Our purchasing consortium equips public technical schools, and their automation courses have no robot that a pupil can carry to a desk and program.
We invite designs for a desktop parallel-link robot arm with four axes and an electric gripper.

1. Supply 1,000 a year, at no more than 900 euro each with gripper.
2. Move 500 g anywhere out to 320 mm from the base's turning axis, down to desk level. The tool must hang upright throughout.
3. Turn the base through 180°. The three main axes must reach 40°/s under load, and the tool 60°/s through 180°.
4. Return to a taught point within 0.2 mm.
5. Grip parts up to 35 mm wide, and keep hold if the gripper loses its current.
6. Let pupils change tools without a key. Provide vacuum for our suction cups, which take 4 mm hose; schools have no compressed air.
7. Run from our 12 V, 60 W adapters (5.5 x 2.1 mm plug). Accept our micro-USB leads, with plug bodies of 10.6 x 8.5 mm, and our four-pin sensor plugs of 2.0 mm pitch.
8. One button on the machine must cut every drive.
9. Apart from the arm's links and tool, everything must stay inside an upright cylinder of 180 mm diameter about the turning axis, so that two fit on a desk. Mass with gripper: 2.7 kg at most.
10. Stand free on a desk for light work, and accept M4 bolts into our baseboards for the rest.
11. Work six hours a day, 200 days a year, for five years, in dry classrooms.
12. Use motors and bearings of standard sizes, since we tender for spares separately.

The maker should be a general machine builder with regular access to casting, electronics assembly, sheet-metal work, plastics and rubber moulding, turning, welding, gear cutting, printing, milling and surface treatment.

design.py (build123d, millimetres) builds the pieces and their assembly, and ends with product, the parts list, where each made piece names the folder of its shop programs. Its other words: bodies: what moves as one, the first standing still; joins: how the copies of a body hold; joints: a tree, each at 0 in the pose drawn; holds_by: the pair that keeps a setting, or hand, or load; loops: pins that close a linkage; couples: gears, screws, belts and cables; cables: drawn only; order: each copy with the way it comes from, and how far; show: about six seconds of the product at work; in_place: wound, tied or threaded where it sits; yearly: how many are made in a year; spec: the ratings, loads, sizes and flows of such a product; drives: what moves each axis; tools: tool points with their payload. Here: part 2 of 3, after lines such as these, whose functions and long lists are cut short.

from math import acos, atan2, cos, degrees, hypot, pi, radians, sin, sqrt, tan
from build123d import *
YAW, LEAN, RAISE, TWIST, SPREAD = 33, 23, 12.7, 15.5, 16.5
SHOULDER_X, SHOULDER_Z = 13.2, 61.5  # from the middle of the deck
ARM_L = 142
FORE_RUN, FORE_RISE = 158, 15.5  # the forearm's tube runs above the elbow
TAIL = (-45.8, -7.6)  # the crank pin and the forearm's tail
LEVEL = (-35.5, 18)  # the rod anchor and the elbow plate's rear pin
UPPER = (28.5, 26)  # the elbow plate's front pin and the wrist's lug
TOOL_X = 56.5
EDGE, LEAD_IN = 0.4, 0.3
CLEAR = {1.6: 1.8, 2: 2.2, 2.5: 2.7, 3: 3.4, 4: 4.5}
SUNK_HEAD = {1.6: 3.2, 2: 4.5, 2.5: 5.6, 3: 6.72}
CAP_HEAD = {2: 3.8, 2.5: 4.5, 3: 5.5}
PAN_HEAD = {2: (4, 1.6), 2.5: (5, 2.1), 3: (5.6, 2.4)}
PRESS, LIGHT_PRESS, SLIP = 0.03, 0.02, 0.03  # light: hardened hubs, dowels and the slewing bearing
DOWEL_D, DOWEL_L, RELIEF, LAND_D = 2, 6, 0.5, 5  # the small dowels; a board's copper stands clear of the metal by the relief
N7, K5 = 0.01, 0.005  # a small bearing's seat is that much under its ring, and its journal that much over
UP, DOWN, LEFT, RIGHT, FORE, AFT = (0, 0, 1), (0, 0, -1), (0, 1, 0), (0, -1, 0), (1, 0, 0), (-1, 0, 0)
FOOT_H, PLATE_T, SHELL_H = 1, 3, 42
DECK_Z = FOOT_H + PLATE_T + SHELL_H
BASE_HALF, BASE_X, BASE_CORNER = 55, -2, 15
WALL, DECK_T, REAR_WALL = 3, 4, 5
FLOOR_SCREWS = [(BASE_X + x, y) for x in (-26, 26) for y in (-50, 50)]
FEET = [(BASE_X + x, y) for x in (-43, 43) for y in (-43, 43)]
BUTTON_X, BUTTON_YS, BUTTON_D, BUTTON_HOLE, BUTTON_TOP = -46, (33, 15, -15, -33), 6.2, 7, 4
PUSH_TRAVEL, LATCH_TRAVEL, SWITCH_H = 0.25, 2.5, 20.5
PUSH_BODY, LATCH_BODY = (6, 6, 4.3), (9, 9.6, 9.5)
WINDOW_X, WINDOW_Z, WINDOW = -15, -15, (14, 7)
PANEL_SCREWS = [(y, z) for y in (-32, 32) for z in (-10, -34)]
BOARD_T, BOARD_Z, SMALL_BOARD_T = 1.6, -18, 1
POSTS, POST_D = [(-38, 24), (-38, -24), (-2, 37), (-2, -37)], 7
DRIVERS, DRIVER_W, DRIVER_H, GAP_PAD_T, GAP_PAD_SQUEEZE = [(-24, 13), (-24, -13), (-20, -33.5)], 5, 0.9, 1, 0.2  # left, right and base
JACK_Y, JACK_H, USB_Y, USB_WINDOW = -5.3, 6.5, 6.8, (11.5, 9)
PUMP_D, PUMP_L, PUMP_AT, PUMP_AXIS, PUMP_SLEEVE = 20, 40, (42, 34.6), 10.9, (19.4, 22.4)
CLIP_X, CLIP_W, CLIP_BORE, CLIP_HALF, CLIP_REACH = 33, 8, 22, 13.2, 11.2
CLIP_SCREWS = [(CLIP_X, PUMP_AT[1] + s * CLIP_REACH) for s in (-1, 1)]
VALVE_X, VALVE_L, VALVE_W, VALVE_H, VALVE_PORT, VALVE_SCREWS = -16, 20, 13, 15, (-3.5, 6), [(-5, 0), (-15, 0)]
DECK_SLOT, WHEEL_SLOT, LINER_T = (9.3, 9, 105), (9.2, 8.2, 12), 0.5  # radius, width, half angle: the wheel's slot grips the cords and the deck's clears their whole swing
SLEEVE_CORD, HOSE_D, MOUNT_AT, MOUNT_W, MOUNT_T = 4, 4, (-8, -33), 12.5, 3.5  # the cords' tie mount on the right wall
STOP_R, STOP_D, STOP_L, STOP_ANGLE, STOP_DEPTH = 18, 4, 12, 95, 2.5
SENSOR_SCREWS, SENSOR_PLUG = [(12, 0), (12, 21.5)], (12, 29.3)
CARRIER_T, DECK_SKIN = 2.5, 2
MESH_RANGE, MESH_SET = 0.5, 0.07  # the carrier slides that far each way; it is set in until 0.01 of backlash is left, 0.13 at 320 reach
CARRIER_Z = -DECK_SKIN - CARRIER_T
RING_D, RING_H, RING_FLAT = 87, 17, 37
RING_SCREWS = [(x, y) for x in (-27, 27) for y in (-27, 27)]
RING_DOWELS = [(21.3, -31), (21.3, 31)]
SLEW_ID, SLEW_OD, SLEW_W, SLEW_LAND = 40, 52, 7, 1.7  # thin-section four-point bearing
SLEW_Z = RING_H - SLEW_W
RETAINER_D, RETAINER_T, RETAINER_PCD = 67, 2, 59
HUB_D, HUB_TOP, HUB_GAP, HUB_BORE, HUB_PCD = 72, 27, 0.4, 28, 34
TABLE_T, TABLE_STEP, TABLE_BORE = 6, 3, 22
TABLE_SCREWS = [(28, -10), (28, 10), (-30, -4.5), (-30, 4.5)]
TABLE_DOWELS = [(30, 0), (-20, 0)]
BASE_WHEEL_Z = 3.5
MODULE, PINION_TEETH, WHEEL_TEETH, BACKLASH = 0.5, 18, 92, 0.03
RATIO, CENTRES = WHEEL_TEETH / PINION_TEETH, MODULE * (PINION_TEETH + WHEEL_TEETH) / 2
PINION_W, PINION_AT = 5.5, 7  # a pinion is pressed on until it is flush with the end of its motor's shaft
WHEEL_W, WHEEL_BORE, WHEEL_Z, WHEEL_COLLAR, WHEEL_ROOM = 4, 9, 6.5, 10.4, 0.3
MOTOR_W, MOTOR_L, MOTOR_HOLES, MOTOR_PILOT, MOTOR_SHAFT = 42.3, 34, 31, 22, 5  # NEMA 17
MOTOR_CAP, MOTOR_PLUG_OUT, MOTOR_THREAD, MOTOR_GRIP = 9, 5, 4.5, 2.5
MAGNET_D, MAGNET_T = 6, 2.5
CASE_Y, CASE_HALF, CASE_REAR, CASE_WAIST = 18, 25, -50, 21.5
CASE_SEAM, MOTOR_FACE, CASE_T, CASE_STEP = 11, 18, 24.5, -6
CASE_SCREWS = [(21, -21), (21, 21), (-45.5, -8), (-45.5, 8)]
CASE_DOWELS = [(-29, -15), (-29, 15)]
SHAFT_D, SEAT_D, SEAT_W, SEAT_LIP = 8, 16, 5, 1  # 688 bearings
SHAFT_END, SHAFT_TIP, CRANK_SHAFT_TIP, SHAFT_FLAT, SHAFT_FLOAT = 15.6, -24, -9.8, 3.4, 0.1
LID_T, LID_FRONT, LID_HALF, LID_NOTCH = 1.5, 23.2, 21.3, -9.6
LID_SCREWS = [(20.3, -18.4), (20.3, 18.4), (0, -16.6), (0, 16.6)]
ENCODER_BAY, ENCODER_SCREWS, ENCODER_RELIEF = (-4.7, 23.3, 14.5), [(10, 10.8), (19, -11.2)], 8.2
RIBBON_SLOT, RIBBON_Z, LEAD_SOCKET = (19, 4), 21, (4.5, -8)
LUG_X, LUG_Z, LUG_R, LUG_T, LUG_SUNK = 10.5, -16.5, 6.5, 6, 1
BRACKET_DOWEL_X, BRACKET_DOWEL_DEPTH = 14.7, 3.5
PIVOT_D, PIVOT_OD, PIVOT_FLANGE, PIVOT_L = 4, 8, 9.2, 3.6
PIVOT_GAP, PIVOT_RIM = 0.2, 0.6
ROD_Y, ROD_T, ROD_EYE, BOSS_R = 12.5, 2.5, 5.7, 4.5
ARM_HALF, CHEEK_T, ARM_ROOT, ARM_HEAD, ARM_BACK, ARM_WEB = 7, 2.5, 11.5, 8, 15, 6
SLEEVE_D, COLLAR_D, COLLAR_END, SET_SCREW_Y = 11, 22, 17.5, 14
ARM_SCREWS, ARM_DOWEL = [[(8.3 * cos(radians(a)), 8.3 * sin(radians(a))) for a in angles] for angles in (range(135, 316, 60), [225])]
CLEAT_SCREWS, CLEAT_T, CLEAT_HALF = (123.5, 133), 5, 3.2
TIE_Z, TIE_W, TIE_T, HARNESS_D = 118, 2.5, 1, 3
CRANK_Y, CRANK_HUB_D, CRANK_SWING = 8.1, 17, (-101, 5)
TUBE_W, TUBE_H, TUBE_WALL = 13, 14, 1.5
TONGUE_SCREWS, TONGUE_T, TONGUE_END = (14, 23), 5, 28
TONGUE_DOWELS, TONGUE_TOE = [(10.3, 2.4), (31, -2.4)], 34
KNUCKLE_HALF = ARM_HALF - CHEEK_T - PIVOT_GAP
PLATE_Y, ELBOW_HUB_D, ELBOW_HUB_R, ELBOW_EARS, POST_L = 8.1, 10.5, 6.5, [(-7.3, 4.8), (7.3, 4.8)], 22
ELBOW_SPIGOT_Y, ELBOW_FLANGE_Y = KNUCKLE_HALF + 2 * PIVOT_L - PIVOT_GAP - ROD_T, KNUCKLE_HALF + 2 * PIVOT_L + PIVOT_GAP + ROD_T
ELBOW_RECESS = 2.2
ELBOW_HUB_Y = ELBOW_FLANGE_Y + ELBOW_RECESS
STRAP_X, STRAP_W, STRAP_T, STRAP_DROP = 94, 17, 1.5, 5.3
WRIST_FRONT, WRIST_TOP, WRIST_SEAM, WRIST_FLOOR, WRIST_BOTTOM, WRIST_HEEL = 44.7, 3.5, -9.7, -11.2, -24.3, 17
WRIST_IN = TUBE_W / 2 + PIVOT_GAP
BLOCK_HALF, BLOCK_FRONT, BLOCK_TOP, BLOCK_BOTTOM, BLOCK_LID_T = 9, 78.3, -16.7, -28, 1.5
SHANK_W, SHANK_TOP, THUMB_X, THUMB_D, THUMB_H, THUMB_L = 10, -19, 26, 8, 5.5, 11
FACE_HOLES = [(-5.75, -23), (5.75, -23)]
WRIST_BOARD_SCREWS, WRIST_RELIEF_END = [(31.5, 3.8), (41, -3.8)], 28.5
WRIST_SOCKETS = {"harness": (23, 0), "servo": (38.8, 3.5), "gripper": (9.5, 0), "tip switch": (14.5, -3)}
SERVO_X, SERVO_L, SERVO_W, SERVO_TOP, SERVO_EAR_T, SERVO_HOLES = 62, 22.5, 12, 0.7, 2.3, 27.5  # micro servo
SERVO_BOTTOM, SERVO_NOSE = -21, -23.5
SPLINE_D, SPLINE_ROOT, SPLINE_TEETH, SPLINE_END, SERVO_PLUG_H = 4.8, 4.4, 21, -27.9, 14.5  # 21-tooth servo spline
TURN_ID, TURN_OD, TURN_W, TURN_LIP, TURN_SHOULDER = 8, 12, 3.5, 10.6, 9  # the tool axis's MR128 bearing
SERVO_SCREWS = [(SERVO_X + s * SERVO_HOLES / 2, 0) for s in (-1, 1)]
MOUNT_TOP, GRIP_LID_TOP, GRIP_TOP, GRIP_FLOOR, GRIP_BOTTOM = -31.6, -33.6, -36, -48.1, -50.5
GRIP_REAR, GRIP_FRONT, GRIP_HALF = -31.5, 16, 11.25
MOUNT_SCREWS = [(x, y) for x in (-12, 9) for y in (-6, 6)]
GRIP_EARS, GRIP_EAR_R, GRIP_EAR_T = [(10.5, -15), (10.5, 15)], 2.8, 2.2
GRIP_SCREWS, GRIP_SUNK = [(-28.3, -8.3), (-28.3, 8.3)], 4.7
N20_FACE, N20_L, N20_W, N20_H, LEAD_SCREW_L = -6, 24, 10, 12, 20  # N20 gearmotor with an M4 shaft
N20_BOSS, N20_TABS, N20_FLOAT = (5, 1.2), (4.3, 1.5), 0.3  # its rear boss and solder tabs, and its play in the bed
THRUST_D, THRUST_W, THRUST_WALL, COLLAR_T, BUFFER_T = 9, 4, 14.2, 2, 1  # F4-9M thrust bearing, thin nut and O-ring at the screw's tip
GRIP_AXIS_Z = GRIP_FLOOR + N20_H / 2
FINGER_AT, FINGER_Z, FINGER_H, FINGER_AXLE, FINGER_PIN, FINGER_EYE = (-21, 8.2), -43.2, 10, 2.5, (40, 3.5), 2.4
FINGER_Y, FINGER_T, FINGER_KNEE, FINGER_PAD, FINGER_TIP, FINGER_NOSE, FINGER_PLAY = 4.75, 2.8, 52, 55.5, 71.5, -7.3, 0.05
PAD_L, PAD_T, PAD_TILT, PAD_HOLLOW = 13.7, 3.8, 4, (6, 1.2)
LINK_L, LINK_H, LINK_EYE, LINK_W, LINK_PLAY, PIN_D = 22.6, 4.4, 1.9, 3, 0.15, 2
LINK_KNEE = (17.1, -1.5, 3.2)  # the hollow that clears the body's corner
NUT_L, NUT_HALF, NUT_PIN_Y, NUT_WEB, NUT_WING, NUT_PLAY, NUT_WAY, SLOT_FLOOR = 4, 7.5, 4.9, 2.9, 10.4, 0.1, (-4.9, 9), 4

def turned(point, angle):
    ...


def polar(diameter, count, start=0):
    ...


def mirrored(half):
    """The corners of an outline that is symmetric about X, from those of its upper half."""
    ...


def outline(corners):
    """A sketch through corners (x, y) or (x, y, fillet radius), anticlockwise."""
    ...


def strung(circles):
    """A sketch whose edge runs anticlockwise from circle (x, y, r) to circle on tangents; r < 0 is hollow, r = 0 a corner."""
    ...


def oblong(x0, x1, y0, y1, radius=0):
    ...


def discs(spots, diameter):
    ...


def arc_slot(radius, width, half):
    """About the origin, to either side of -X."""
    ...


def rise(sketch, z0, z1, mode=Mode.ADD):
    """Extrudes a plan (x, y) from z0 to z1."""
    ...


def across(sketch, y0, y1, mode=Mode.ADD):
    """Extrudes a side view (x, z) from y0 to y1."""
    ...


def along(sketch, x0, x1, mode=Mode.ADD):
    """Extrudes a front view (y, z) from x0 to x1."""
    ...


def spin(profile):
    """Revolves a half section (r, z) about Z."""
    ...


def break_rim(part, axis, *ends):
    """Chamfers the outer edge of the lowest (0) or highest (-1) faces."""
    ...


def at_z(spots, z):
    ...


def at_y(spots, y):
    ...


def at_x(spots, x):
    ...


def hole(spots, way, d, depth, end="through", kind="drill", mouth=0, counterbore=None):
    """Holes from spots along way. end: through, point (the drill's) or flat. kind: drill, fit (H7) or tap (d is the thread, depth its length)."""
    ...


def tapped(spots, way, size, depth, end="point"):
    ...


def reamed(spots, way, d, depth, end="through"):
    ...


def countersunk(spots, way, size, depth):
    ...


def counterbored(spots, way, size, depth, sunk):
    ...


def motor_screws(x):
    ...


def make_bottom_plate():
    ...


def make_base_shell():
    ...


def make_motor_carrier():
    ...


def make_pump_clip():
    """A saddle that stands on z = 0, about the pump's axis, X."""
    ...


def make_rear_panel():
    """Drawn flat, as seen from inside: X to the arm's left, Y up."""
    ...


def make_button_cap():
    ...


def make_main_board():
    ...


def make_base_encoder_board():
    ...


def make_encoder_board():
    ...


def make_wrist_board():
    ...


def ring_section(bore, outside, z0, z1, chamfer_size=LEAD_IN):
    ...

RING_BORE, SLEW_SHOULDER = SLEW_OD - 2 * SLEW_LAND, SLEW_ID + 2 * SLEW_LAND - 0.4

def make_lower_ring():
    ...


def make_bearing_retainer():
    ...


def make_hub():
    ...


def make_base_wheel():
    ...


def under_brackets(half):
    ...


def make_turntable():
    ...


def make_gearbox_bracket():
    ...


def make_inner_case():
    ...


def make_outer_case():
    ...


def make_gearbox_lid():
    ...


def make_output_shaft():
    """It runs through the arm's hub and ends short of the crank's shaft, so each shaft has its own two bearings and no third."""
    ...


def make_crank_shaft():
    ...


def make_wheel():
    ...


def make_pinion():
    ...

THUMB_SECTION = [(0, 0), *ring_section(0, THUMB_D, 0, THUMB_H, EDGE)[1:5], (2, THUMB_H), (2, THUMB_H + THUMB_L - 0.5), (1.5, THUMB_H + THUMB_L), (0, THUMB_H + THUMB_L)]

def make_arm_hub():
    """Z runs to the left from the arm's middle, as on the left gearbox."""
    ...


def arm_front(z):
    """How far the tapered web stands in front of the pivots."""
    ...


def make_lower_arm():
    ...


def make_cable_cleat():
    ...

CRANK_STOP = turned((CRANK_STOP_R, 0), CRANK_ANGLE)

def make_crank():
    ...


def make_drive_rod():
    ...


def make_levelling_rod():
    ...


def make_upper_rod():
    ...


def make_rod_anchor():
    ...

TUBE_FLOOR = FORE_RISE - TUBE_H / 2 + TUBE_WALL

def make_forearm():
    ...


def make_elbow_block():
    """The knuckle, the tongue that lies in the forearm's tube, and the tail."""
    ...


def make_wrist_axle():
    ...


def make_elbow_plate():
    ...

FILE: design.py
def make_elbow_hub():
    with BuildPart() as hub:
        across(strung([(0, 0, ELBOW_HUB_R), (*ELBOW_EARS[1], 2.9), (0, 11.8, -5), (*ELBOW_EARS[0], 2.9)]), PLATE_Y + ROD_T, ELBOW_HUB_Y)
        across(discs([(0, 0)], ELBOW_HUB_D - SLIP), ELBOW_SPIGOT_Y, PLATE_Y + ROD_T)
        reamed([(0, ELBOW_SPIGOT_Y, 0)], LEFT, PIVOT_OD - N7, ELBOW_HUB_Y - ELBOW_SPIGOT_Y)
        hole([(0, ELBOW_HUB_Y, 0)], RIGHT, PIVOT_FLANGE + 0.8, ELBOW_RECESS, "flat")
        countersunk(at_y(ELBOW_EARS, ELBOW_HUB_Y), RIGHT, 2, ELBOW_HUB_Y - PLATE_Y - ROD_T)
    return hub.part


# Wrist and tool block

def wrist_relief():
    return oblong(0, WRIST_RELIEF_END, -WRIST_IN, WRIST_IN, 6.1)


def make_wrist_bracket():
    outer, eye = WRIST_IN + CHEEK_T, TUBE_H / 2 - 0.5
    heel = [(10, WRIST_TOP + 3.1, -3.1), (0, 0, eye), (3.5, WRIST_SEAM + 2, 2), (WRIST_FRONT, WRIST_SEAM, 0), (WRIST_FRONT - 5, -3.5, 5)]
    with BuildPart() as wrist:
        across(strung([*heel, (WRIST_FRONT - 3.5, WRIST_TOP - 1, 1)]), -outer, -WRIST_IN)
        across(strung([*heel, (*UPPER, ROD_EYE), (UPPER[0] - ROD_EYE - 3.1, WRIST_TOP + 3.1, -3.1)]), WRIST_IN, outer)
        across(discs([UPPER], 2 * BOSS_R), outer, ROD_Y)
        across(outline([(WRIST_HEEL, WRIST_SEAM), (WRIST_HEEL, -13, 3), (WRIST_HEEL + 8, WRIST_BOTTOM, 3), (WRIST_FRONT, WRIST_BOTTOM), (WRIST_FRONT, WRIST_SEAM)]), -BLOCK_HALF, BLOCK_HALF)
        along(oblong(-WRIST_IN, WRIST_IN, WRIST_FLOOR, WRIST_SEAM), 0, WRIST_FRONT, Mode.SUBTRACT)
        rise(wrist_relief(), WRIST_FLOOR - RELIEF, WRIST_FLOOR, Mode.SUBTRACT)
        along(oblong(-SHANK_W / 2, SHANK_W / 2, WRIST_BOTTOM, SHANK_TOP), 0, WRIST_FRONT, Mode.SUBTRACT)
        reamed([(0, outer, 0)], RIGHT, PIVOT_OD - N7, 2 * outer)
        tapped(at_y([UPPER], ROD_Y), RIGHT, PIVOT_D, ROD_Y - WRIST_IN, "through")
        tapped([(THUMB_X, 0, SHANK_TOP)], UP, 4, WRIST_FLOOR - SHANK_TOP, "through")
        tapped(at_z(WRIST_BOARD_SCREWS, SHANK_TOP), UP, 2, WRIST_FLOOR - SHANK_TOP, "through")
    return wrist.part


def make_thumb_screw():
    with BuildPart() as screw:
        spin(THUMB_SECTION)
    return screw.part


def block_sketch():
    return oblong(WRIST_FRONT, BLOCK_FRONT, -BLOCK_HALF, BLOCK_HALF, 0.8)


def servo_sketch(play=0.0):
    return oblong(SERVO_X - SERVO_L / 2 - play, SERVO_X + SERVO_L / 2 + play, -SERVO_W / 2 - play, SERVO_W / 2 + play, 1.5 + play)


def make_tool_block():
    half = SHANK_W / 2 - 0.05
    with BuildPart() as block:
        rise(block_sketch(), BLOCK_BOTTOM, BLOCK_TOP)
        break_rim(block, Axis.Z, 0, -1)
        rise(outline([(THUMB_X - 4.5, -half, 1.5), (WRIST_FRONT + 1, -half), (WRIST_FRONT + 1, half), (THUMB_X - 4.5, half, 1.5)]), WRIST_BOTTOM, SHANK_TOP)
        rise(discs([(WRIST_FRONT - 1.1, s * (half + 1.1)) for s in (-1, 1)], 3.2), BLOCK_BOTTOM, BLOCK_TOP, Mode.SUBTRACT)  # corner reliefs
        rise(servo_sketch(0.15), SERVO_NOSE - 0.2, BLOCK_TOP, Mode.SUBTRACT)
        rise(strung([(x, 0, CLEAR[4] / 2) for x in (WRIST_HEEL, THUMB_X)]), WRIST_BOTTOM, SHANK_TOP, Mode.SUBTRACT)  # a turn of the thumb screw frees the tool
        hole([(TOOL_X, 0, BLOCK_BOTTOM)], UP, TURN_LIP, SERVO_NOSE - BLOCK_BOTTOM)
        reamed([(TOOL_X, 0, BLOCK_BOTTOM)], UP, TURN_OD - N7, TURN_W, "flat")
        tapped(at_z(SERVO_SCREWS, BLOCK_TOP), DOWN, 2, BLOCK_TOP - BLOCK_BOTTOM, "through")
        tapped(at_x(FACE_HOLES, BLOCK_FRONT), AFT, 3, 2.8)
    return block.part


def make_tool_block_lid():
    with BuildPart() as lid:
        with BuildSketch():
            add(block_sketch())
            with Locations((TOOL_X, 0)):
                Circle(TURN_LIP / 2, mode=Mode.SUBTRACT)  # its rim holds the bearing's outer ring
        extrude(amount=BLOCK_LID_T)
        countersunk(at_z(SERVO_SCREWS, 0), UP, 2, BLOCK_LID_T)
    return lid.part


# Gripper

def spline_corners(play=0.0):
    step = 360 / SPLINE_TEETH
    return [turned((d / 2 + play, 0), step * (k + share)) for k in range(SPLINE_TEETH) for d, share in ((SPLINE_D, 0), (SPLINE_ROOT, 0.5))]


def make_gripper_mount():
    hub_top = BLOCK_BOTTOM + TURN_W
    with BuildPart() as mount:
        rise(oblong(-16, GRIP_FRONT - 2, -9.5, 9.5, 2.5), GRIP_LID_TOP, MOUNT_TOP)
        rise(discs([(0, 0)], TURN_SHOULDER), MOUNT_TOP, BLOCK_BOTTOM)
        rise(discs([(0, 0)], TURN_ID + K5), BLOCK_BOTTOM, hub_top)  # the journal
        break_rim(mount, Axis.Z, -1)
        hole([(0, 0, hub_top)], DOWN, CLEAR[2], hub_top - GRIP_LID_TOP)
        hole([(0, 0, hub_top)], DOWN, SPLINE_ROOT, hub_top - SPLINE_END, "flat", mouth=SPLINE_D + 2 * LEAD_IN)
        rise(outline(spline_corners(0.02)), SPLINE_END, hub_top, Mode.SUBTRACT)
        hole(at_z(MOUNT_SCREWS, MOUNT_TOP), DOWN, CLEAR[2], MOUNT_TOP - GRIP_LID_TOP)
    return mount.part


def gripper_sketch():
    return oblong(GRIP_REAR, GRIP_FRONT, -GRIP_HALF, GRIP_HALF, 1.8)


def gripper_ears():
    (x, _), (_, y) = GRIP_EARS
    return strung([(x, -y, GRIP_EAR_R), (x, y, GRIP_EAR_R)])


def make_gripper_lid():
    with BuildPart() as lid:
        rise(gripper_sketch(), GRIP_TOP, GRIP_LID_TOP)
        rise(gripper_ears(), GRIP_TOP, GRIP_TOP + 1)
        hole([(0, 0, GRIP_LID_TOP)], DOWN, 4.6, GRIP_LID_TOP - GRIP_TOP)
        hole(at_z(GRIP_EARS, GRIP_TOP + 1), DOWN, CLEAR[2], 1)
        tapped(at_z(MOUNT_SCREWS + GRIP_SCREWS, GRIP_LID_TOP), DOWN, 2, GRIP_LID_TOP - GRIP_TOP, "through")
    return lid.part


def make_gripper_body():
    motor_rear, motor_front, half = N20_FACE - N20_L - 0.1, N20_FACE + N20_FLOAT, N20_W / 2 + 0.05
    finger_slot, link_slot = (FINGER_AT[0] - 4.3, FINGER_AT[0] + 11, FINGER_H / 2 + FINGER_PLAY), (0, GRIP_FRONT - 2.1, LINK_H / 2 + LINK_PLAY)
    with BuildPart() as body:
        rise(gripper_sketch(), GRIP_BOTTOM, GRIP_TOP)
        break_rim(body, Axis.Z, 0)
        rise(gripper_ears(), GRIP_TOP - GRIP_EAR_T, GRIP_TOP)
        rise(oblong(*NUT_WAY, -GRIP_HALF + 1.6, GRIP_HALF - 1.6, 1.6), GRIP_FLOOR, GRIP_TOP, Mode.SUBTRACT)
        rise(oblong(0, THRUST_WALL, -THRUST_D / 2 - 1.6, THRUST_D / 2 + 1.6, 1.6), GRIP_FLOOR, GRIP_TOP, Mode.SUBTRACT)  # its front wall takes the screw's thrust
        rise(oblong(motor_rear, motor_front, -half, half), GRIP_FLOOR, GRIP_TOP, Mode.SUBTRACT)  # the motor's bed
        rise(discs(mirrored([(motor_rear + 1.1, half - 1.1), (motor_front - 1.6, half)]), 3.2), GRIP_FLOOR, GRIP_TOP, Mode.SUBTRACT)
        rise(oblong(N20_FACE - 1, 0, -2.3, 2.3), GRIP_FLOOR, GRIP_TOP, Mode.SUBTRACT)
        rise(oblong(GRIP_REAR - 1, motor_rear + 1, -N20_BOSS[0] / 2 - 0.15, N20_BOSS[0] / 2 + 0.15), GRIP_FLOOR, GRIP_TOP, Mode.SUBTRACT)  # for the motor's boss and tabs
        for x0, x1, slot in (finger_slot, link_slot):
            for s in (-1, 1):
                across(oblong(x0, x1, FINGER_Z - slot, FINGER_Z + slot, 1.55), *sorted((s * SLOT_FLOOR, s * GRIP_HALF)), Mode.SUBTRACT)
        reamed([(FINGER_AT[0], s * FINGER_AT[1], GRIP_BOTTOM) for s in (-1, 1)], UP, FINGER_AXLE - LIGHT_PRESS, GRIP_TOP - GRIP_BOTTOM)
        tapped(at_z(GRIP_EARS, GRIP_TOP), DOWN, 2, GRIP_EAR_T, "through")
        counterbored(at_z(GRIP_SCREWS, GRIP_BOTTOM), UP, 2, GRIP_TOP - GRIP_BOTTOM, GRIP_SUNK)
    return body.part


PAD_SEAT = PAD_T - FINGER_AT[1]


def make_finger():
    """Drawn shut, about its pivot; the right finger is the left one turned over."""
    inner, outer, nose, slot = FINGER_Y - FINGER_T / 2, FINGER_Y + FINGER_T / 2, FINGER_PAD + PAD_L, LINK_H / 2 + LINK_PLAY
    x, bulge = FINGER_PIN[0], inner - FINGER_PIN[1] + FINGER_EYE * sqrt(2)
    with BuildPart() as finger:
        with BuildSketch(Plane.XY.offset(-FINGER_H / 2)):
            add(strung([(0, 0, 2.6), (10, inner - 2, -2), (12, inner, 0), (12, outer, 0), (7.5, outer - 2, 2)]))
            add(outline([(12, inner), (x - bulge, inner, 1.6), (x, inner - bulge, FINGER_EYE), (x + bulge, inner, 1.6), (FINGER_KNEE - 1.5, inner, 3), (FINGER_PAD, inner - 3, 2.1), (FINGER_PAD, PAD_SEAT),
                         (nose, PAD_SEAT, 1.6), (nose, FINGER_NOSE), (FINGER_TIP, FINGER_NOSE, 0.6), (FINGER_TIP, FINGER_NOSE + 3.5, 2), (FINGER_KNEE, outer, 3), (12, outer)]))
        extrude(amount=FINGER_H)
        across(oblong(FINGER_PIN[0] - 15, FINGER_PIN[0] + 4.2, -slot, slot, 1.55), 0, outer, Mode.SUBTRACT)
        reamed([(0, 0, FINGER_H / 2)], DOWN, FINGER_AXLE + SLIP, FINGER_H)
        reamed([(*FINGER_PIN, FINGER_H / 2)], DOWN, PIN_D, FINGER_H)
    return finger.part


def make_finger_pad():
    """Its back lies on y = 0, from the heel along X."""
    heel, (radius, depth) = PAD_T - PAD_L * tan(radians(PAD_TILT)), PAD_HOLLOW
    with BuildPart() as pad:
        with BuildSketch(Plane.XY.offset(-FINGER_H / 2)):
            add(outline([(0, 0), (0, -heel, 0.5), (PAD_L, -PAD_T, 0.5), (PAD_L, 0, 1.6)]))
            with Locations((PAD_L / 2, depth - radius - (heel + PAD_T) / 2)):
                Circle(radius, mode=Mode.SUBTRACT)
        extrude(amount=FINGER_H)
    return pad.part


def make_finger_link():
    x, y, radius = LINK_KNEE
    with BuildPart() as link:
        rise(strung([(0, 0, LINK_EYE), (x, y, -radius), (LINK_L, 0, LINK_EYE), (x, y, radius + LINK_W)]), -LINK_H / 2, LINK_H / 2)
        reamed(at_z([(0, 0), (LINK_L, 0)], LINK_H / 2), DOWN, PIN_D + 0.1, LINK_H)
    return link.part


def make_grip_nut():
    low, high, slot = GRIP_FLOOR + NUT_PLAY, GRIP_TOP - NUT_PLAY, LINK_H / 2 + LINK_PLAY
    with BuildPart() as nut:
        along(oblong(-NUT_HALF, NUT_HALF, low, low + NUT_WING), -NUT_L / 2, NUT_L / 2)
        along(oblong(-NUT_WEB, NUT_WEB, low, high), -NUT_L / 2, NUT_L / 2)
        for y0, y1 in ((NUT_WEB, NUT_HALF + 1), (-NUT_HALF - 1, -NUT_WEB)):
            along(oblong(y0, y1, FINGER_Z - slot, FINGER_Z + slot), -NUT_L, NUT_L, Mode.SUBTRACT)
        tapped([(NUT_L / 2, 0, GRIP_AXIS_Z)], AFT, 4, NUT_L, "through")
        reamed([(0, s * NUT_PIN_Y, low) for s in (-1, 1)], UP, PIN_D, NUT_WING)
    return nut.part


# Bought parts

def cross_recess(top, size):
    for a, b in ((0.55 * size, 0.12 * size), (0.12 * size, 0.55 * size)):
        rise(oblong(-a, a, -b, b), top - 0.25 * size - 0.1, top, Mode.SUBTRACT)


def hex_socket(top, size):
    rise(outline(polar(0.8 * size, 6)), top - 0.5 * size, top, Mode.SUBTRACT)


def make_screw(standard, size, length):
    r = size / 2
    shank = [(0, -length), (0.76 * r, -length), (r, 0.24 * r - length)]
    with BuildPart() as screw:
        if standard == "ISO4762":
            spin([*shank, (r, 0), (CAP_HEAD[size] / 2, 0), (CAP_HEAD[size] / 2, size, 0.1 * size), (0, size)])
            hex_socket(size, size)
        elif standard == "ISO7045":
            across_head, high = PAN_HEAD[size]
            spin([*shank, (r, 0), (across_head / 2, 0), (across_head / 2, high, 0.55 * high), (0, high)])
            cross_recess(high, size)
        elif standard == "ISO7380":
            spin([*shank, (r, 0), (0.95 * size, 0), (0.95 * size, 0.55 * size, 0.47 * size), (0, 0.55 * size)])
            hex_socket(0.55 * size, size)
        elif standard in ("ISO10642", "ISO7046"):
            rim = SUNK_HEAD[size] / 2 - 0.01
            spin([*shank, (r, r - rim), (rim, 0), (0, 0)])
            (hex_socket if standard == "ISO10642" else cross_recess)(0, size)
        elif standard == "ISO4026":
            spin([*shank, (r, 0), (0, 0)])
            hex_socket(0, 0.75 * size)
        else:
            spin([*shank, (r, 0), (3.5, 0), (3.5, 1.3, 0.6), (0, 1.3)])
            cross_recess(1.3, size)
    return screw.part


def make_elbow_post():
    with BuildPart() as post:
        add(make_screw("low head", PIVOT_D - 0.02, POST_L))
        hole([(0, 0, -POST_L)], UP, 3, 8, "flat")
    return post.part


def make_pin(d, length, chamfer_size=0.2):
    with BuildPart() as pin:
        spin([(0, 0), *ring_section(0, d, 0, length, chamfer_size)[1:5], (0, length)])
    return pin.part


def make_race(bore, outside, width):
    with BuildPart() as race:
        spin(ring_section(bore, outside, 0, width, 0.1))
    return race.part


def make_spring_pin(length):
    return make_race(1.2, PIN_D + 0.04, length)


def make_pivot_outer():
    """From the face that the inner ring stands on; the flange is at the far end."""
    under = PIVOT_GAP + ROD_T
    with BuildPart() as ring:
        spin([(2.8, 0.3), (PIVOT_OD / 2 - 0.1, 0.3), (PIVOT_OD / 2, 0.4), (PIVOT_OD / 2, under), (PIVOT_FLANGE / 2, under), (PIVOT_FLANGE / 2, under + PIVOT_RIM, 0.15), (2.8, under + PIVOT_RIM)])
    return ring.part


def make_foot():
    with BuildPart() as foot:
        spin([(0, -FOOT_H), (4.2, -FOOT_H), (5, 0), (0, 0)])
    return foot.part


def motor_sketch(corner, half=MOTOR_W / 2):
    return outline([(x, y, 1) for x, y in mirrored([(half, half - corner), (half - corner, half), (corner - half, half), (-half, half - corner)])])


def make_stepper():
    """The face lies on z = 0, the body above it and the plug's housing on +X."""
    with BuildPart() as motor:
        rise(motor_sketch(3.5), 0, MOTOR_CAP - 1)
        rise(motor_sketch(6, MOTOR_W / 2 - 0.2), MOTOR_CAP - 1, MOTOR_L - MOTOR_CAP)
        rise(motor_sketch(3.5), MOTOR_L - MOTOR_CAP, MOTOR_L)
        chamfer(motor.edges().group_by(Axis.Z)[-1], 0.6)
        rise(discs([(0, 0)], MOTOR_PILOT), -2, 0)
        rise(oblong(MOTOR_W / 2 - 1, MOTOR_W / 2 + 2.5, -8, 8), MOTOR_L - MOTOR_CAP, MOTOR_L - 0.8)
        rise(discs([(0, 0)], MOTOR_SHAFT + 0.2), -2, 2, Mode.SUBTRACT)
        rise(discs([(0, 0)], 22.4), 2, MOTOR_L - 6, Mode.SUBTRACT)
        rise(discs(motor_screws(0), 3), 0, MOTOR_THREAD, Mode.SUBTRACT)
        rise(discs([(0, 0)], 33), MOTOR_L - 0.15, MOTOR_L, Mode.SUBTRACT)
        rise(discs(motor_screws(0), 6.4), MOTOR_L - 2.6, MOTOR_L, Mode.SUBTRACT)
        add([Pos(*spot, MOTOR_L - 2.6) * make_screw("ISO7045", 3, 1) for spot in motor_screws(0)])
    return motor.part


def make_stepper_rotor():
    end = -PINION_AT - PINION_W
    with BuildPart() as rotor:
        spin([(0, end), (MOTOR_SHAFT / 2 - LEAD_IN, end), (MOTOR_SHAFT / 2, end + LEAD_IN), (MOTOR_SHAFT / 2, 2.1), (11.1, 2.1), (11.1, MOTOR_L - 6.1), (0, MOTOR_L - 6.1)])
    return rotor.part


def make_stepper_board():
    with BuildPart() as board:
        rise(oblong(MOTOR_W / 2 + 2.5, MOTOR_W / 2 + MOTOR_PLUG_OUT + 1, -7.6, 7.6), MOTOR_L - 3, MOTOR_L - 1.6)
    return board.part


def make_stepper_socket():
    with BuildPart() as socket:  # JST PH, six ways
        rise(oblong(MOTOR_W / 2 + 2.5, MOTOR_W / 2 + MOTOR_PLUG_OUT + 1.5, -7.6, 7.6), MOTOR_L - 8, MOTOR_L - 3)
        rise(oblong(MOTOR_W / 2 + MOTOR_PLUG_OUT + 0.5, MOTOR_W, -6.4, 6.4), MOTOR_L - 8, MOTOR_L - 4.6, Mode.SUBTRACT)
    return socket.part


def make_socket(ways, pitch, high, deep):
    """A side-entry JST socket with its keyed plug; the mouth is at the origin and faces +X."""
    half = pitch * (ways + 2) / 2
    with BuildPart() as socket:
        rise(oblong(-deep, 0, -half, half), 0, high)
        rise(oblong(0, 1.5, -half + 0.7, half - 0.7), 0.5, high - 0.4)
    return socket.part


def make_ribbon_socket():
    with BuildPart() as socket:  # JST ZH, eight ways
        rise(oblong(-6, 0, -7.5, 7.5), 0, 3.7)
        rise(oblong(-3, 0, -6.6, 6.6), 0.5, 3.2, Mode.SUBTRACT)
    return socket.part


def make_ribbon_plug():
    with BuildPart() as plug:
        rise(oblong(-3, 0, -6.63, 6.63), 0.5, 3.2)
        rise(oblong(0, 2, -7.3, 7.3), 0.4, 3.5)
    return plug.part


def make_upright_socket(long, wide, high):
    with BuildPart() as socket:
        rise(oblong(-long / 2, long / 2, -wide / 2, wide / 2), 0, 0.6 * high)
        rise(oblong(-long / 2 + 0.5, long / 2 - 0.5, -wide / 2 + 0.4, wide / 2 - 0.4), 0.6 * high, high - 1)
        rise(oblong(-long / 2, long / 2, -wide / 2, wide / 2), high - 1, high)
    return socket.part


def make_side_socket():
    with BuildPart() as socket:  # JST PH, four ways
        rise(oblong(-7.6, 0, -5, 5), 0, 4.9)
        rise(oblong(-5.5, 0, -4.4, 4.4), 0.8, 4.3, Mode.SUBTRACT)
        along(discs([(2 * k - 3, 2.9) for k in range(4)], 0.6), -5.5, -1.5)
    return socket.part


def make_power_jack():
    with BuildPart() as jack:  # 5.5 x 2.1
        rise(oblong(-14, 0, -4.5, 4.5), 0, 11)
        along(discs([(0, JACK_H)], 6.3), -10, 0, Mode.SUBTRACT)
        along(discs([(0, JACK_H)], 2), -10, -2)
    return jack.part


def make_usb_socket():
    with BuildPart() as socket:  # micro USB, type B
        rise(oblong(-5.5, 0, -3.8, 3.8), 0, 2.6)
        rise(oblong(-4, 0, -3.5, 3.5), 0.3, 2.3, Mode.SUBTRACT)
    return socket.part


def make_switch(body, travel):
    long, wide, high = body
    with BuildPart() as switch:
        rise(oblong(-long / 2, long / 2, -wide / 2, wide / 2), 0, high)
        hole([(0, 0, high)], DOWN, 3.6, 2 + travel, "flat")
    return switch.part


def make_switch_stem(body):
    with BuildPart() as stem:
        spin([(0, body[2] - 2), (1.75, body[2] - 2), (1.75, SWITCH_H - 8), (1.615, SWITCH_H), (0, SWITCH_H)])
    return stem.part


def make_tile(width, thickness):
    with BuildPart() as tile:
        rise(oblong(-width / 2, width / 2, -width / 2, width / 2), 0, thickness)
    return tile.part


def make_pump():
    with BuildPart() as pump:
        spin([(0, 0), (PUMP_D / 2, 0, 1), (PUMP_D / 2, PUMP_L, 1), (0, PUMP_L)])
        rise(discs([(-5, 0), (5, 0)], 3), PUMP_L, PUMP_L + 5)
    return pump.part


def make_valve():
    """Stands on z = 0. The port on +X takes the pump, the one on -Y the tool, and the rear one is the vent."""
    x, z = VALVE_PORT
    with BuildPart() as valve:
        rise(oblong(-VALVE_L, 0, -VALVE_W / 2, VALVE_W / 2, 1), 0, VALVE_H)
        along(discs([(0, z)], 3), -VALVE_L - 2, 5)
        across(discs([(x, z)], 3), -VALVE_W / 2 - 5, 0)
        hole(at_z(VALVE_SCREWS, 0), UP, 2.5, 4, "flat")
    return valve.part


def make_liner(radius, width, half, height):
    with BuildPart() as liner:
        rise(arc_slot(radius, width, half), 0, height)
        rise(arc_slot(radius, width - 2 * LINER_T, half), 0, height, Mode.SUBTRACT)
    return liner.part


def make_tie(circles, head):
    """A cable tie round circles (x, y, r), with its head at a spot."""
    loop = lambda grown: strung([(x, y, r + grown) for x, y, r in circles])
    with BuildPart() as tie:
        rise(loop(TIE_T), -TIE_W / 2, TIE_W / 2)
        rise(Pos(*head) * oblong(-1.6, 1.6, -2, 2, 0.5), -2, 2)
        rise(loop(0), -TIE_W / 2, TIE_W / 2, Mode.SUBTRACT)
    return tie.part


def make_cable_tie():
    back, front = ARM_WEB - CLEAT_T, ARM_WEB - TIE_T - 0.5
    return make_tie([(front, CLEAT_HALF, 0), (back, CLEAT_HALF, 0), (back - HARNESS_D / 2, 0, HARNESS_D / 2), (back, -CLEAT_HALF, 0), (front, -CLEAT_HALF, 0)], (back - HARNESS_D - 1.8, -1.6))


def make_tie_mount():
    """Its back lies on x = 0, and the tie runs through it along Y."""
    with BuildPart() as mount:
        along(oblong(-MOUNT_W / 2, MOUNT_W / 2, -MOUNT_W / 2, MOUNT_W / 2, 1), 0, 1)
        along(oblong(-SLEEVE_CORD, SLEEVE_CORD, -3, 3), 1, MOUNT_T)
        along(oblong(-SLEEVE_CORD, SLEEVE_CORD, -TIE_W / 2 - 0.3, TIE_W / 2 + 0.3), 1, 1.2 + TIE_T, Mode.SUBTRACT)
    return mount.part


def make_base_tie():
    r, outer = SLEEVE_CORD / 2, MOUNT_T + SLEEVE_CORD / 2 + 2.9
    return make_tie([(1.2 + TIE_T, -2 * r, 0), (MOUNT_T + r, -r, r), (outer, 0, HARNESS_D / 2), (MOUNT_T + r, r, r), (1.2 + TIE_T, 2 * r, 0)], (outer + HARNESS_D / 2 + 1.8, 1.6))


def make_servo():
    with BuildPart() as servo:
        rise(servo_sketch(), SERVO_BOTTOM, SERVO_TOP)
        chamfer(servo.edges().group_by(Axis.Z)[-1], 0.5)
        rise(servo_sketch(1), SERVO_TOP - 5.8, SERVO_TOP - 5.5, Mode.SUBTRACT)
        rise(servo_sketch(-0.2), SERVO_TOP - 5.8, SERVO_TOP - 5.5)
        rise(oblong(SERVO_X - 15.8, SERVO_X + 15.8, -SERVO_W / 2, SERVO_W / 2, 1), BLOCK_TOP, BLOCK_TOP + SERVO_EAR_T)
        rise(discs([(TOOL_X, 0)], 11), SERVO_NOSE, SERVO_BOTTOM)
        rise(discs([(TOOL_X, 0)], SPLINE_D + 0.15), SERVO_NOSE, SERVO_NOSE + 5, Mode.SUBTRACT)
        rise(discs(SERVO_SCREWS, 2.2), BLOCK_TOP, SERVO_TOP, Mode.SUBTRACT)
        for (x, _), s in zip(SERVO_SCREWS, (-1, 1)):
            rise(oblong(*sorted((x, x + 3 * s)), -0.6, 0.6), BLOCK_TOP, SERVO_TOP, Mode.SUBTRACT)
        rise(discs([(SERVO_X + x, y) for x in (-9, 9) for y in (-3.8, 3.8)], 2.4), SERVO_TOP - 0.5, SERVO_TOP + 0.4)
    return servo.part


def make_servo_output():
    with BuildPart() as spline:
        rise(outline(spline_corners()), SPLINE_END, SERVO_NOSE - 0.2)
        rise(discs([(0, 0)], SPLINE_D), SERVO_NOSE - 0.2, SERVO_NOSE + 4.9)
        hole([(0, 0, SPLINE_END)], UP, 2, 5.5, "flat")
    return spline.part


def make_gearmotor():
    """About its shaft, X, from its face."""
    with BuildPart() as motor:
        along(oblong(-N20_W / 2, N20_W / 2, -N20_H / 2, N20_H / 2), -9, 0)
        along(oblong(-N20_W / 2, N20_W / 2, -N20_H / 2, N20_H / 2, 3.5), -N20_L, -9)
        along(discs([(0, 0)], N20_BOSS[0]), -N20_L - N20_BOSS[1], -N20_L)
        for z in (-N20_TABS[0], N20_TABS[0]):
            along(oblong(-0.7, 0.7, z - 0.15, z + 0.15), -N20_L - N20_TABS[1], -N20_L)
        along(discs([(0, 0)], 4.1), -6, 0, Mode.SUBTRACT)
    return motor.part


def make_lead_screw():
    with BuildPart() as screw:
        along(discs([(0, 0)], 4), -5.9, LEAD_SCREW_L)
    return screw.part


def make_collar():
    with BuildPart() as collar:
        rise(outline(polar(7 / cos(radians(30)), 6)), 0, COLLAR_T)
        hole([(0, 0, 0)], UP, 4, COLLAR_T)
    return collar.part


def make_buffer():
    with BuildPart() as buffer:
        Torus(2 + BUFFER_T / 2, BUFFER_T / 2)
    return buffer.part


def make_strap():
    def loop(grown):
        sag = TUBE_W / 2 - 0.5
        return strung([(TUBE_W / 2, TUBE_H / 2, grown), (-TUBE_W / 2, TUBE_H / 2, grown), (-TUBE_W / 2, -TUBE_H / 2, grown), (0, -TUBE_H / 2 - STRAP_DROP + sag, sag + grown), (TUBE_W / 2, -TUBE_H / 2, grown)])
    with BuildPart() as strap:
        along(loop(STRAP_T), -STRAP_W / 2, STRAP_W / 2)
        along(loop(0), -STRAP_W / 2, STRAP_W / 2, Mode.SUBTRACT)
    return strap.part


# Where things stand

def heading(way):
    """Turns Z to point along way."""
    return Location(Plane((0, 0, 0), x_dir=LEFT if way in (FORE, AFT) else FORE, z_dir=way))


def row(frame, spots, way=UP):
    return [frame * Pos(*spot) * heading(way) for spot in spots]

def point(frame, spot=(0, 0, 0)):
    return [round(v, 3) for v in (frame * Pos(*spot)).position]


def toward(frame, way):
    return [round(v, 5) for v in ((frame * Pos(*way)).position - frame.position).normalized()]


DECK = Rot(0, 0, 180) * Pos(0, 0, DECK_Z)
FLOOR = DECK * Pos(0, 0, -SHELL_H - PLATE_T)
BOARD = DECK * Pos(0, 0, BOARD_Z)
PANEL = DECK * Location(Plane((BASE_X - BASE_HALF, 0, 0), x_dir=LEFT, z_dir=FORE))
PUMP = DECK * Pos(0, PUMP_AT[1], PUMP_AXIS - SHELL_H)
CARRIER = DECK * Pos(-MESH_SET, 0, CARRIER_Z)
MOUNT = DECK * Location(Plane((MOUNT_AT[0], WALL - BASE_HALF, MOUNT_AT[1]), x_dir=LEFT, z_dir=FORE))
VALVE = DECK * Pos(VALVE_X, PUMP_AT[1], -SHELL_H)
TURRET = DECK * Rot(0, 0, YAW)
SHOULDER = TURRET * Pos(SHOULDER_X, 0, SHOULDER_Z)
ARM, CRANK = SHOULDER * Rot(0, -LEAN, 0), SHOULDER * Rot(0, -RAISE, 0)
ELBOW = ARM * Pos(0, 0, ARM_L) * Rot(0, LEAN, 0)
FOREARM = ELBOW * Rot(0, -RAISE, 0)
WRIST = FOREARM * Pos(FORE_RUN, 0, FORE_RISE) * Rot(0, RAISE, 0)
WRIST_PCB = WRIST * Pos(0, 0, WRIST_FLOOR)
GRIPPER = WRIST * Pos(TOOL_X, 0, 0) * Rot(0, 0, TWIST)
BOXES = row(SHOULDER, [(0, CASE_Y, 0)], LEFT) + row(SHOULDER, [(0, -CASE_Y, 0)], RIGHT)
SHAFTS = row(ARM, [(0, CASE_Y, 0)], LEFT) + row(CRANK * Rot(0, -90, 0), [(0, -CASE_Y, 0)], RIGHT)
MOTORS = [CARRIER * Pos(CENTRES, 0, 0) * Rot(0, 180, 0), *[box * Pos(-CENTRES, 0, MOTOR_FACE) for box in BOXES]]
MESHED = [RATIO * YAW - 180 / PINION_TEETH, 180 / PINION_TEETH, 180 / PINION_TEETH]
ANCHOR_Y = ROD_Y + ROD_T + 2 * PIVOT_GAP
PIVOTS = [*row(SHOULDER, at_y([LEVEL], ANCHOR_Y), RIGHT), *row(ELBOW, at_y([LEVEL, UPPER], ROD_Y), LEFT), *row(WRIST, at_y([UPPER], ROD_Y), LEFT),
          *row(CRANK, at_y([TAIL], -ROD_Y), RIGHT), *row(FOREARM, at_y([TAIL], -ROD_Y), RIGHT),
          *row(FOREARM, [(FORE_RUN, TUBE_W / 2, FORE_RISE)], LEFT), *row(FOREARM, [(FORE_RUN, -TUBE_W / 2, FORE_RISE)], RIGHT),
          *row(FOREARM, [(0, -KNUCKLE_HALF, 0)], RIGHT), *row(FOREARM, [(0, KNUCKLE_HALF, 0)], LEFT),
          *row(FOREARM, [(0, KNUCKLE_HALF + 2 * PIVOT_L, 0)], RIGHT), *row(FOREARM, [(0, KNUCKLE_HALF + 2 * PIVOT_L, 0)], LEFT)]
jaw_pin = lambda spread: [a + b for a, b in zip(FINGER_AT, turned(FINGER_PIN, spread))]
nut_x = lambda spread: jaw_pin(spread)[0] - sqrt(LINK_L ** 2 - (jaw_pin(spread)[1] - NUT_PIN_Y) ** 2)
JAW_PIN, NUT_X, JAW_X = jaw_pin(SPREAD), nut_x(SPREAD), FINGER_AT[0] + FINGER_PAD + PAD_L / 2
NUT_TRAVEL, NUT_SPARE = NUT_X - nut_x(0), THRUST_WALL - THRUST_W - COLLAR_T - BUFFER_T - NUT_L / 2 - NUT_X  # to the jaws' meeting, and to the buffer
SIDES = [GRIPPER * Pos(0, 0, FINGER_Z) * Rot(flip, 0, 0) for flip in (0, 180)]
FINGERS = [side * Pos(*FINGER_AT) * Rot(0, 0, SPREAD) for side in SIDES]
LINKS = [side * Pos(NUT_X, NUT_PIN_Y) * Rot(0, 0, degrees(atan2(JAW_PIN[1] - NUT_PIN_Y, JAW_PIN[0] - NUT_X))) for side in SIDES]
GEARMOTOR = GRIPPER * Pos(N20_FACE, 0, GRIP_AXIS_Z)
THRUST = GRIPPER * Pos(THRUST_WALL - THRUST_W, 0, GRIP_AXIS_Z) * heading(FORE)

# Sockets of the main board: the middle of the mouth and the way it faces; those for the arm stand upright underneath, where a finger reaches them before the floor goes on
SOCKETS = {"base motor": (15.5, -28.5, 0), "base encoder": (15, 28.5, 0), "air": (15.5, 38.7, 0), "side": (WINDOW_X + 1, -51.5, -90), "jack": (BASE_X - BASE_HALF, JACK_Y, 180), "usb": (-54.7, USB_Y, 180)}
UNDER_SOCKETS, DRIVE_PLUG_H, TOOL_PLUG_H = {"left drive": (-6, 18), "right drive": (-6, -18), "tool": (-9, -27)}, 7, 6
SOCKET = {name: BOARD * Pos(x, y) * Rot(0, 0, a) for name, (x, y, a) in SOCKETS.items()} | {name: BOARD * Pos(x, y, -BOARD_T) * Rot(180, 0, 0) for name, (x, y) in UNDER_SOCKETS.items()}
RIBBON_X = ENCODER_BAY[1] - 0.3
RIBBON_SOCKETS = [box * Pos(RIBBON_X, 0, MOTOR_FACE + SMALL_BOARD_T) for box in BOXES]
LEAD_SOCKETS = [box * Pos(*LEAD_SOCKET, MOTOR_FACE + SMALL_BOARD_T) * Rot(0, 0, 180) for box in BOXES]
HARNESS_SOCKET = WRIST_PCB * Pos(*WRIST_SOCKETS["harness"], SMALL_BOARD_T) * Rot(0, 0, 180)
SERVO_SOCKET, TIP_SOCKET = (WRIST_PCB * Pos(*WRIST_SOCKETS[name], SMALL_BOARD_T) for name in ("servo", "tip switch"))
GRIPPER_SOCKET = WRIST_PCB * Pos(*WRIST_SOCKETS["gripper"]) * Rot(0, 180, 0)
SENSOR_SOCKET = DECK * Pos(*SENSOR_PLUG) * Rot(180, 0, 0)

if __name__ == "__main__":
    cap, stepper, rotor, pinion, wheel = make_button_cap(), make_stepper(), make_stepper_rotor(), make_pinion(), make_wheel()
    copies = lambda piece, places: [place * piece for place in places]
    each = lambda frames, spots, way=UP: [place for frame in frames for place in row(frame, spots, way)]
    buttons = [(BUTTON_X, y) for y in BUTTON_YS]
    seats = each(BOXES, [(0, 0, SEAT_LIP), (0, 0, CASE_SEAM)])
    heads = [pivot * Pos(0, 0, PIVOT_L) for pivot in PIVOTS]
    assembly = Compound(children=[
        DECK * make_base_shell(),  # Base shell-1
        FLOOR * make_bottom_plate(),  # Bottom plate-1
        *copies(make_foot(), row(FLOOR, FEET)),  # Foot
        *copies(make_screw("ISO10642", 3, 8), row(FLOOR, FLOOR_SCREWS, DOWN)),  # Sunk screw M3x8
        PANEL * make_rear_panel(),  # Rear panel-1
        *copies(make_screw("ISO10642", 2, 5), row(PANEL, PANEL_SCREWS, DOWN)),  # Sunk screw M2x5
        BOARD * Pos(0, 0, -BOARD_T) * make_main_board(),  # Main board-1
        *copies(make_screw("ISO7045", 3, 6), row(BOARD, at_z(POSTS, -BOARD_T), DOWN)),  # Pan screw M3x6
        *copies(make_switch(PUSH_BODY, PUSH_TRAVEL), row(BOARD, buttons[:3])),  # Push switch
        BOARD * Pos(*buttons[3]) * make_switch(LATCH_BODY, LATCH_TRAVEL),  # Power switch-1
        *copies(make_switch_stem(PUSH_BODY), row(BOARD, buttons[:3])),  # Push switch stem
        BOARD * Pos(*buttons[3]) * make_switch_stem(LATCH_BODY),  # Power switch stem-1
        *copies(cap, row(DECK, at_z(buttons[:3], -DECK_T - 1.5))),  # Button cap
        DECK * Pos(*buttons[3], -DECK_T - 1.5) * cap,  # Power button cap-1
        SOCKET["jack"] * make_power_jack(),  # Power jack-1
        SOCKET["usb"] * make_usb_socket(),  # USB socket-1
        SOCKET["side"] * make_side_socket(),  # Side socket-1
        *copies(make_tile(DRIVER_W, DRIVER_H), row(BOARD, DRIVERS)),  # Stepper driver
        *copies(make_tile(DRIVER_W, GAP_PAD_T), row(BOARD, at_z(DRIVERS, DRIVER_H))),  # Gap pad
        *copies(make_upright_socket(13.5, 3.5, DRIVE_PLUG_H), [SOCKET["left drive"], SOCKET["right drive"]]),  # Drive socket
        SOCKET["tool"] * make_upright_socket(8, 3, TOOL_PLUG_H),  # Tool socket-1
        HARNESS_SOCKET * make_socket(6, 1, 2.9, 4.3),  # Harness socket-1
        *copies(make_socket(4, 1.5, 3.7, 6), [SOCKET["base motor"], *LEAD_SOCKETS]),  # Motor lead socket
        SOCKET["base encoder"] * make_socket(4, 1, 2.9, 4.3),  # Encoder socket-1
        SOCKET["air"] * make_socket(4, 1.5, 3.7, 6),  # Air socket-1
        GRIPPER_SOCKET * make_socket(2, 1.5, 3.7, 6),  # Gripper socket-1
        PUMP * Pos(PUMP_AT[0], 0, 0) * heading(AFT) * Rot(0, 0, 90) * make_pump(),  # Vacuum pump-1
        PUMP * Pos(CLIP_X - CLIP_W / 2, 0, 0) * heading(FORE) * make_race(*PUMP_SLEEVE, CLIP_W),  # Pump sleeve-1
        PUMP * Pos(CLIP_X, 0, -PUMP_AXIS) * make_pump_clip(),  # Pump clip-1
        VALVE * make_valve(),  # Vent valve-1
        *copies(make_screw("ISO10642", 2.5, 6), row(VALVE, at_z(VALVE_SCREWS, -PLATE_T), DOWN)),  # Sunk screw M2.5x6
        DECK * Pos(0, 0, -DECK_T) * make_liner(*DECK_SLOT, DECK_T - RELIEF),  # Deck grommet-1
        MOUNT * make_tie_mount(),  # Tie mount-1
        MOUNT * make_base_tie(),  # Base tie-1
        *copies(stepper, MOTORS),  # Stepper motor
        *copies(rotor, MOTORS),  # Stepper rotor
        *copies(make_stepper_board(), MOTORS),  # Stepper plug board
        *copies(make_stepper_socket(), MOTORS),  # Stepper socket
        *[motor * Pos(0, 0, -PINION_AT - PINION_W) * Rot(0, 0, angle) * pinion for motor, angle in zip(MOTORS, MESHED)],  # Pinion
        CARRIER * make_motor_carrier(),  # Motor carrier-1
        *copies(make_screw("ISO10642", 3, 6), row(CARRIER, at_z(motor_screws(CENTRES), CARRIER_T))),  # Sunk screw M3x6
        DECK * make_base_encoder_board(),  # Base encoder board-1
        SENSOR_SOCKET * make_upright_socket(6, 3, 6),  # Upright encoder socket-1
        *copies(make_screw("ISO7045", 2, 3), row(DECK, at_z(SENSOR_SCREWS, SMALL_BOARD_T))),  # Pan screw M2x3
        DECK * make_lower_ring(),  # Lower ring-1
        *copies(make_pin(3, 8), row(DECK, at_z(RING_DOWELS, CARRIER_Z)) + row(TURRET, at_z(TABLE_DOWELS, HUB_TOP - 4))),  # Dowel 3x8
        *copies(make_screw("ISO7045", 3, 10), row(DECK, [(x, y, CARRIER_Z if x > 0 else -DECK_T) for x, y in RING_SCREWS], DOWN)),  # Pan screw M3x10
        DECK * Pos(0, 0, SLEW_Z) * make_race(RING_BORE, SLEW_OD, SLEW_W),  # Slewing bearing outer ring-1
        TURRET * Pos(0, 0, SLEW_Z) * make_race(SLEW_ID, RING_BORE - 0.6, SLEW_W),  # Slewing bearing inner ring-1
        DECK * Pos(0, 0, RING_H) * make_bearing_retainer(),  # Bearing retainer-1
        *copies(make_screw("ISO10642", 2, 6), row(DECK, at_z(polar(RETAINER_PCD, 6, 30), RING_H + RETAINER_T)) + row(FLOOR, CLIP_SCREWS, DOWN)),  # Sunk screw M2x6
        TURRET * make_hub(),  # Hub-1
        TURRET * make_base_wheel(),  # Base wheel-1
        *copies(make_screw("ISO4762", 2.5, 10), row(TURRET, at_z(polar(HUB_PCD, 4, 45), BASE_WHEEL_Z + 2.8), DOWN)),  # Cap screw M2.5x10
        *copies(make_pin(STOP_D, STOP_L), row(TURRET, [(-STOP_R, 0, 0.3 - STOP_DEPTH)]) + row(CRANK, at_y([CRANK_STOP], -CRANK_Y), RIGHT)),  # Stop pin
        TURRET * Pos(0, 0, BASE_WHEEL_Z) * make_liner(*WHEEL_SLOT, SLEW_Z + 2 - BASE_WHEEL_Z),  # Wheel grommet-1
        *copies(make_pin(MAGNET_D, MAGNET_T, 0.15), row(TURRET, [(0, 0, BASE_WHEEL_Z)]) + each(SHAFTS, [(0, 0, SHAFT_END - MAGNET_T)])),  # Encoder magnet
        TURRET * Pos(0, 0, HUB_TOP) * make_turntable(),  # Turntable-1
        *copies(make_screw("ISO7045", 3, 10), row(TURRET, at_z(TABLE_SCREWS, HUB_TOP + TABLE_T - 1))),  # Pan screw M3x10
        *copies(make_screw("ISO10642", 3, 12), row(TURRET, at_z(under_brackets(LUG_X), HUB_TOP), DOWN)),  # Sunk screw M3x12
        *copies(make_pin(DOWEL_D, DOWEL_L), row(TURRET, at_z(under_brackets(BRACKET_DOWEL_X), HUB_TOP + TABLE_T - DOWEL_L / 2))),  # Dowel 2x6
        *copies(make_spring_pin(DOWEL_L), row(ARM, at_y(ARM_DOWEL, ARM_HALF - CHEEK_T), LEFT) + row(FOREARM, at_z(TONGUE_DOWELS, TUBE_FLOOR - TUBE_WALL))),  # Spring dowel
        *copies(make_gearbox_bracket(), [BOXES[0] * Rot(0, 0, 180), BOXES[1]]),  # Gearbox bracket
        *copies(make_screw("ISO10642", 3, 10), [place for box, s in zip(BOXES, (-1, 1)) for place in row(box, [(x, s * LUG_Z, LUG_SUNK - LUG_T) for x in (-LUG_X, LUG_X)], DOWN)]),  # Sunk screw M3x10
        *copies(make_inner_case(), BOXES),  # Inner case
        *copies(make_outer_case(), BOXES),  # Outer case
        *copies(make_pin(2, 8), each(BOXES, at_z(CASE_DOWELS, CASE_SEAM - 4))),  # Dowel 2x8
        *copies(make_screw("ISO4762", 2.5, 12), each(BOXES, at_z(CASE_SCREWS, 3), DOWN)),  # Cap screw M2.5x12
        *copies(make_screw("ISO4762", 3, 6), each(BOXES, at_z(motor_screws(-CENTRES), MOTOR_FACE - MOTOR_GRIP), DOWN)),  # Cap screw M3x6
        *copies(make_race(11, SEAT_D, SEAT_W), seats),  # Shaft bearing outer ring
        *copies(make_race(SHAFT_D, 10.6, SEAT_W), seats),  # Shaft bearing inner ring
        SHAFTS[0] * make_output_shaft(),  # Output shaft-1
        SHAFTS[1] * make_crank_shaft(),  # Crank shaft-1
        *copies(wheel, each(BOXES, [(0, 0, WHEEL_Z)])),  # Wheel
        *copies(make_encoder_board(), each(BOXES, [(0, 0, MOTOR_FACE)])),  # Encoder board
        *copies(make_screw("ISO7045", 2, 4), each(BOXES, at_z(ENCODER_SCREWS, MOTOR_FACE + SMALL_BOARD_T))),  # Pan screw M2x4
        *copies(make_ribbon_socket(), RIBBON_SOCKETS),  # Ribbon socket
        *copies(make_ribbon_plug(), RIBBON_SOCKETS),  # Ribbon plug
        *copies(make_gearbox_lid(), each(BOXES, [(0, 0, CASE_T - LID_T)])),  # Gearbox lid
        *copies(make_screw("ISO7046", 1.6, 5), each(BOXES, at_z(LID_SCREWS, CASE_T))),  # Lid screw
        ARM * make_lower_arm(),  # Lower arm-1
        ARM * heading(LEFT) * make_arm_hub(),  # Arm hub-1
        *copies(make_screw("ISO4762", 2, 6), row(ARM, at_y(ARM_SCREWS, ARM_HALF - CHEEK_T), RIGHT)),  # Cap screw M2x6
        *copies(make_screw("ISO4026", 4, 5), [*row(ARM, [(SHAFT_FLAT + 5, SET_SCREW_Y, 0)], FORE), *row(ARM, [(0, SET_SCREW_Y, SHAFT_FLAT + 5)]),
                                              *row(CRANK, [(SHAFT_FLAT + 5, -SET_SCREW_Y, 0)], FORE), *row(CRANK, [(0, -SET_SCREW_Y, SHAFT_FLAT + 5)])]),  # Set screw
        ARM * make_cable_cleat(),  # Cable cleat-1
        *copies(make_screw("ISO10642", 2.5, 6), row(ARM, [(arm_front(z) - 0.1, 0, z) for z in CLEAT_SCREWS], FORE)),  # Sunk screw M2.5x6
        ARM * Pos(0, 0, TIE_Z) * make_cable_tie(),  # Cable tie-1
        CRANK * make_crank(),  # Crank-1
        PIVOTS[0] * Rot(180, 0, 0) * make_rod_anchor(),  # Rod anchor-1
        SHOULDER * Pos(LEVEL[0], ROD_Y + PIVOT_GAP, LEVEL[1]) * Rot(0, -90 - LEAN, 0) * heading(LEFT) * make_levelling_rod(),  # Levelling rod-1
        CRANK * Pos(TAIL[0], -ROD_Y - PIVOT_GAP, TAIL[1]) * Rot(0, RAISE - 90 - LEAN, 0) * heading(RIGHT) * make_drive_rod(),  # Drive rod-1
        ELBOW * Pos(UPPER[0], ROD_Y + PIVOT_GAP, UPPER[1]) * Rot(0, -RAISE - degrees(atan2(FORE_RISE, FORE_RUN)), 0) * heading(LEFT) * make_upper_rod(),  # Upper rod-1
        *copies(make_pivot_outer(), PIVOTS),  # Pivot bearing outer ring
        *copies(make_race(PIVOT_D, 5.4, PIVOT_L), PIVOTS),  # Pivot bearing inner ring
        heads[0] * make_screw("low head", PIVOT_D, 12),  # Anchor screw-1
        *copies(make_screw("low head", PIVOT_D, 8), heads[1:8]),  # Pivot screw
        heads[11] * make_elbow_post(),  # Elbow post-1
        heads[8] * make_screw("low head", 3, 6),  # Elbow screw-1
        FOREARM * make_forearm(),  # Forearm-1
        FOREARM * make_elbow_block(),  # Elbow block-1
        *copies(make_screw("ISO7380", 3, 6), row(FOREARM, [(x, 0, TUBE_FLOOR - TUBE_WALL) for x in TONGUE_SCREWS], DOWN)),  # Button screw M3x6
        FOREARM * Pos(FORE_RUN, 0, FORE_RISE) * heading(LEFT) * make_wrist_axle(),  # Wrist axle-1
        FOREARM * Pos(STRAP_X, 0, FORE_RISE) * make_strap(),  # Cable strap-1
        ELBOW * make_elbow_plate(),  # Elbow plate-1
        ELBOW * make_elbow_hub(),  # Elbow hub-1
        *copies(make_screw("ISO10642", 2, 8), row(ELBOW, at_y(ELBOW_EARS, ELBOW_HUB_Y), LEFT)),  # Sunk screw M2x8
        WRIST * make_wrist_bracket(),  # Wrist bracket-1
        WRIST_PCB * make_wrist_board(),  # Wrist board-1
        *copies(make_screw("ISO7045", 2, 4), row(WRIST_PCB, at_z(WRIST_BOARD_SCREWS, SMALL_BOARD_T))),  # Pan screw M2x4
        SERVO_SOCKET * make_upright_socket(7.5, 5, SERVO_PLUG_H),  # Servo socket-1
        TIP_SOCKET * make_upright_socket(4, 3, 4.3),  # Tip socket-1
        WRIST * make_tool_block(),  # Tool block-1
        WRIST * Pos(TOOL_X, 0, BLOCK_BOTTOM) * make_race(10, TURN_OD, TURN_W),  # Tool bearing outer ring-1
        GRIPPER * Pos(0, 0, BLOCK_BOTTOM) * make_race(TURN_ID, 9.6, TURN_W),  # Tool bearing inner ring-1
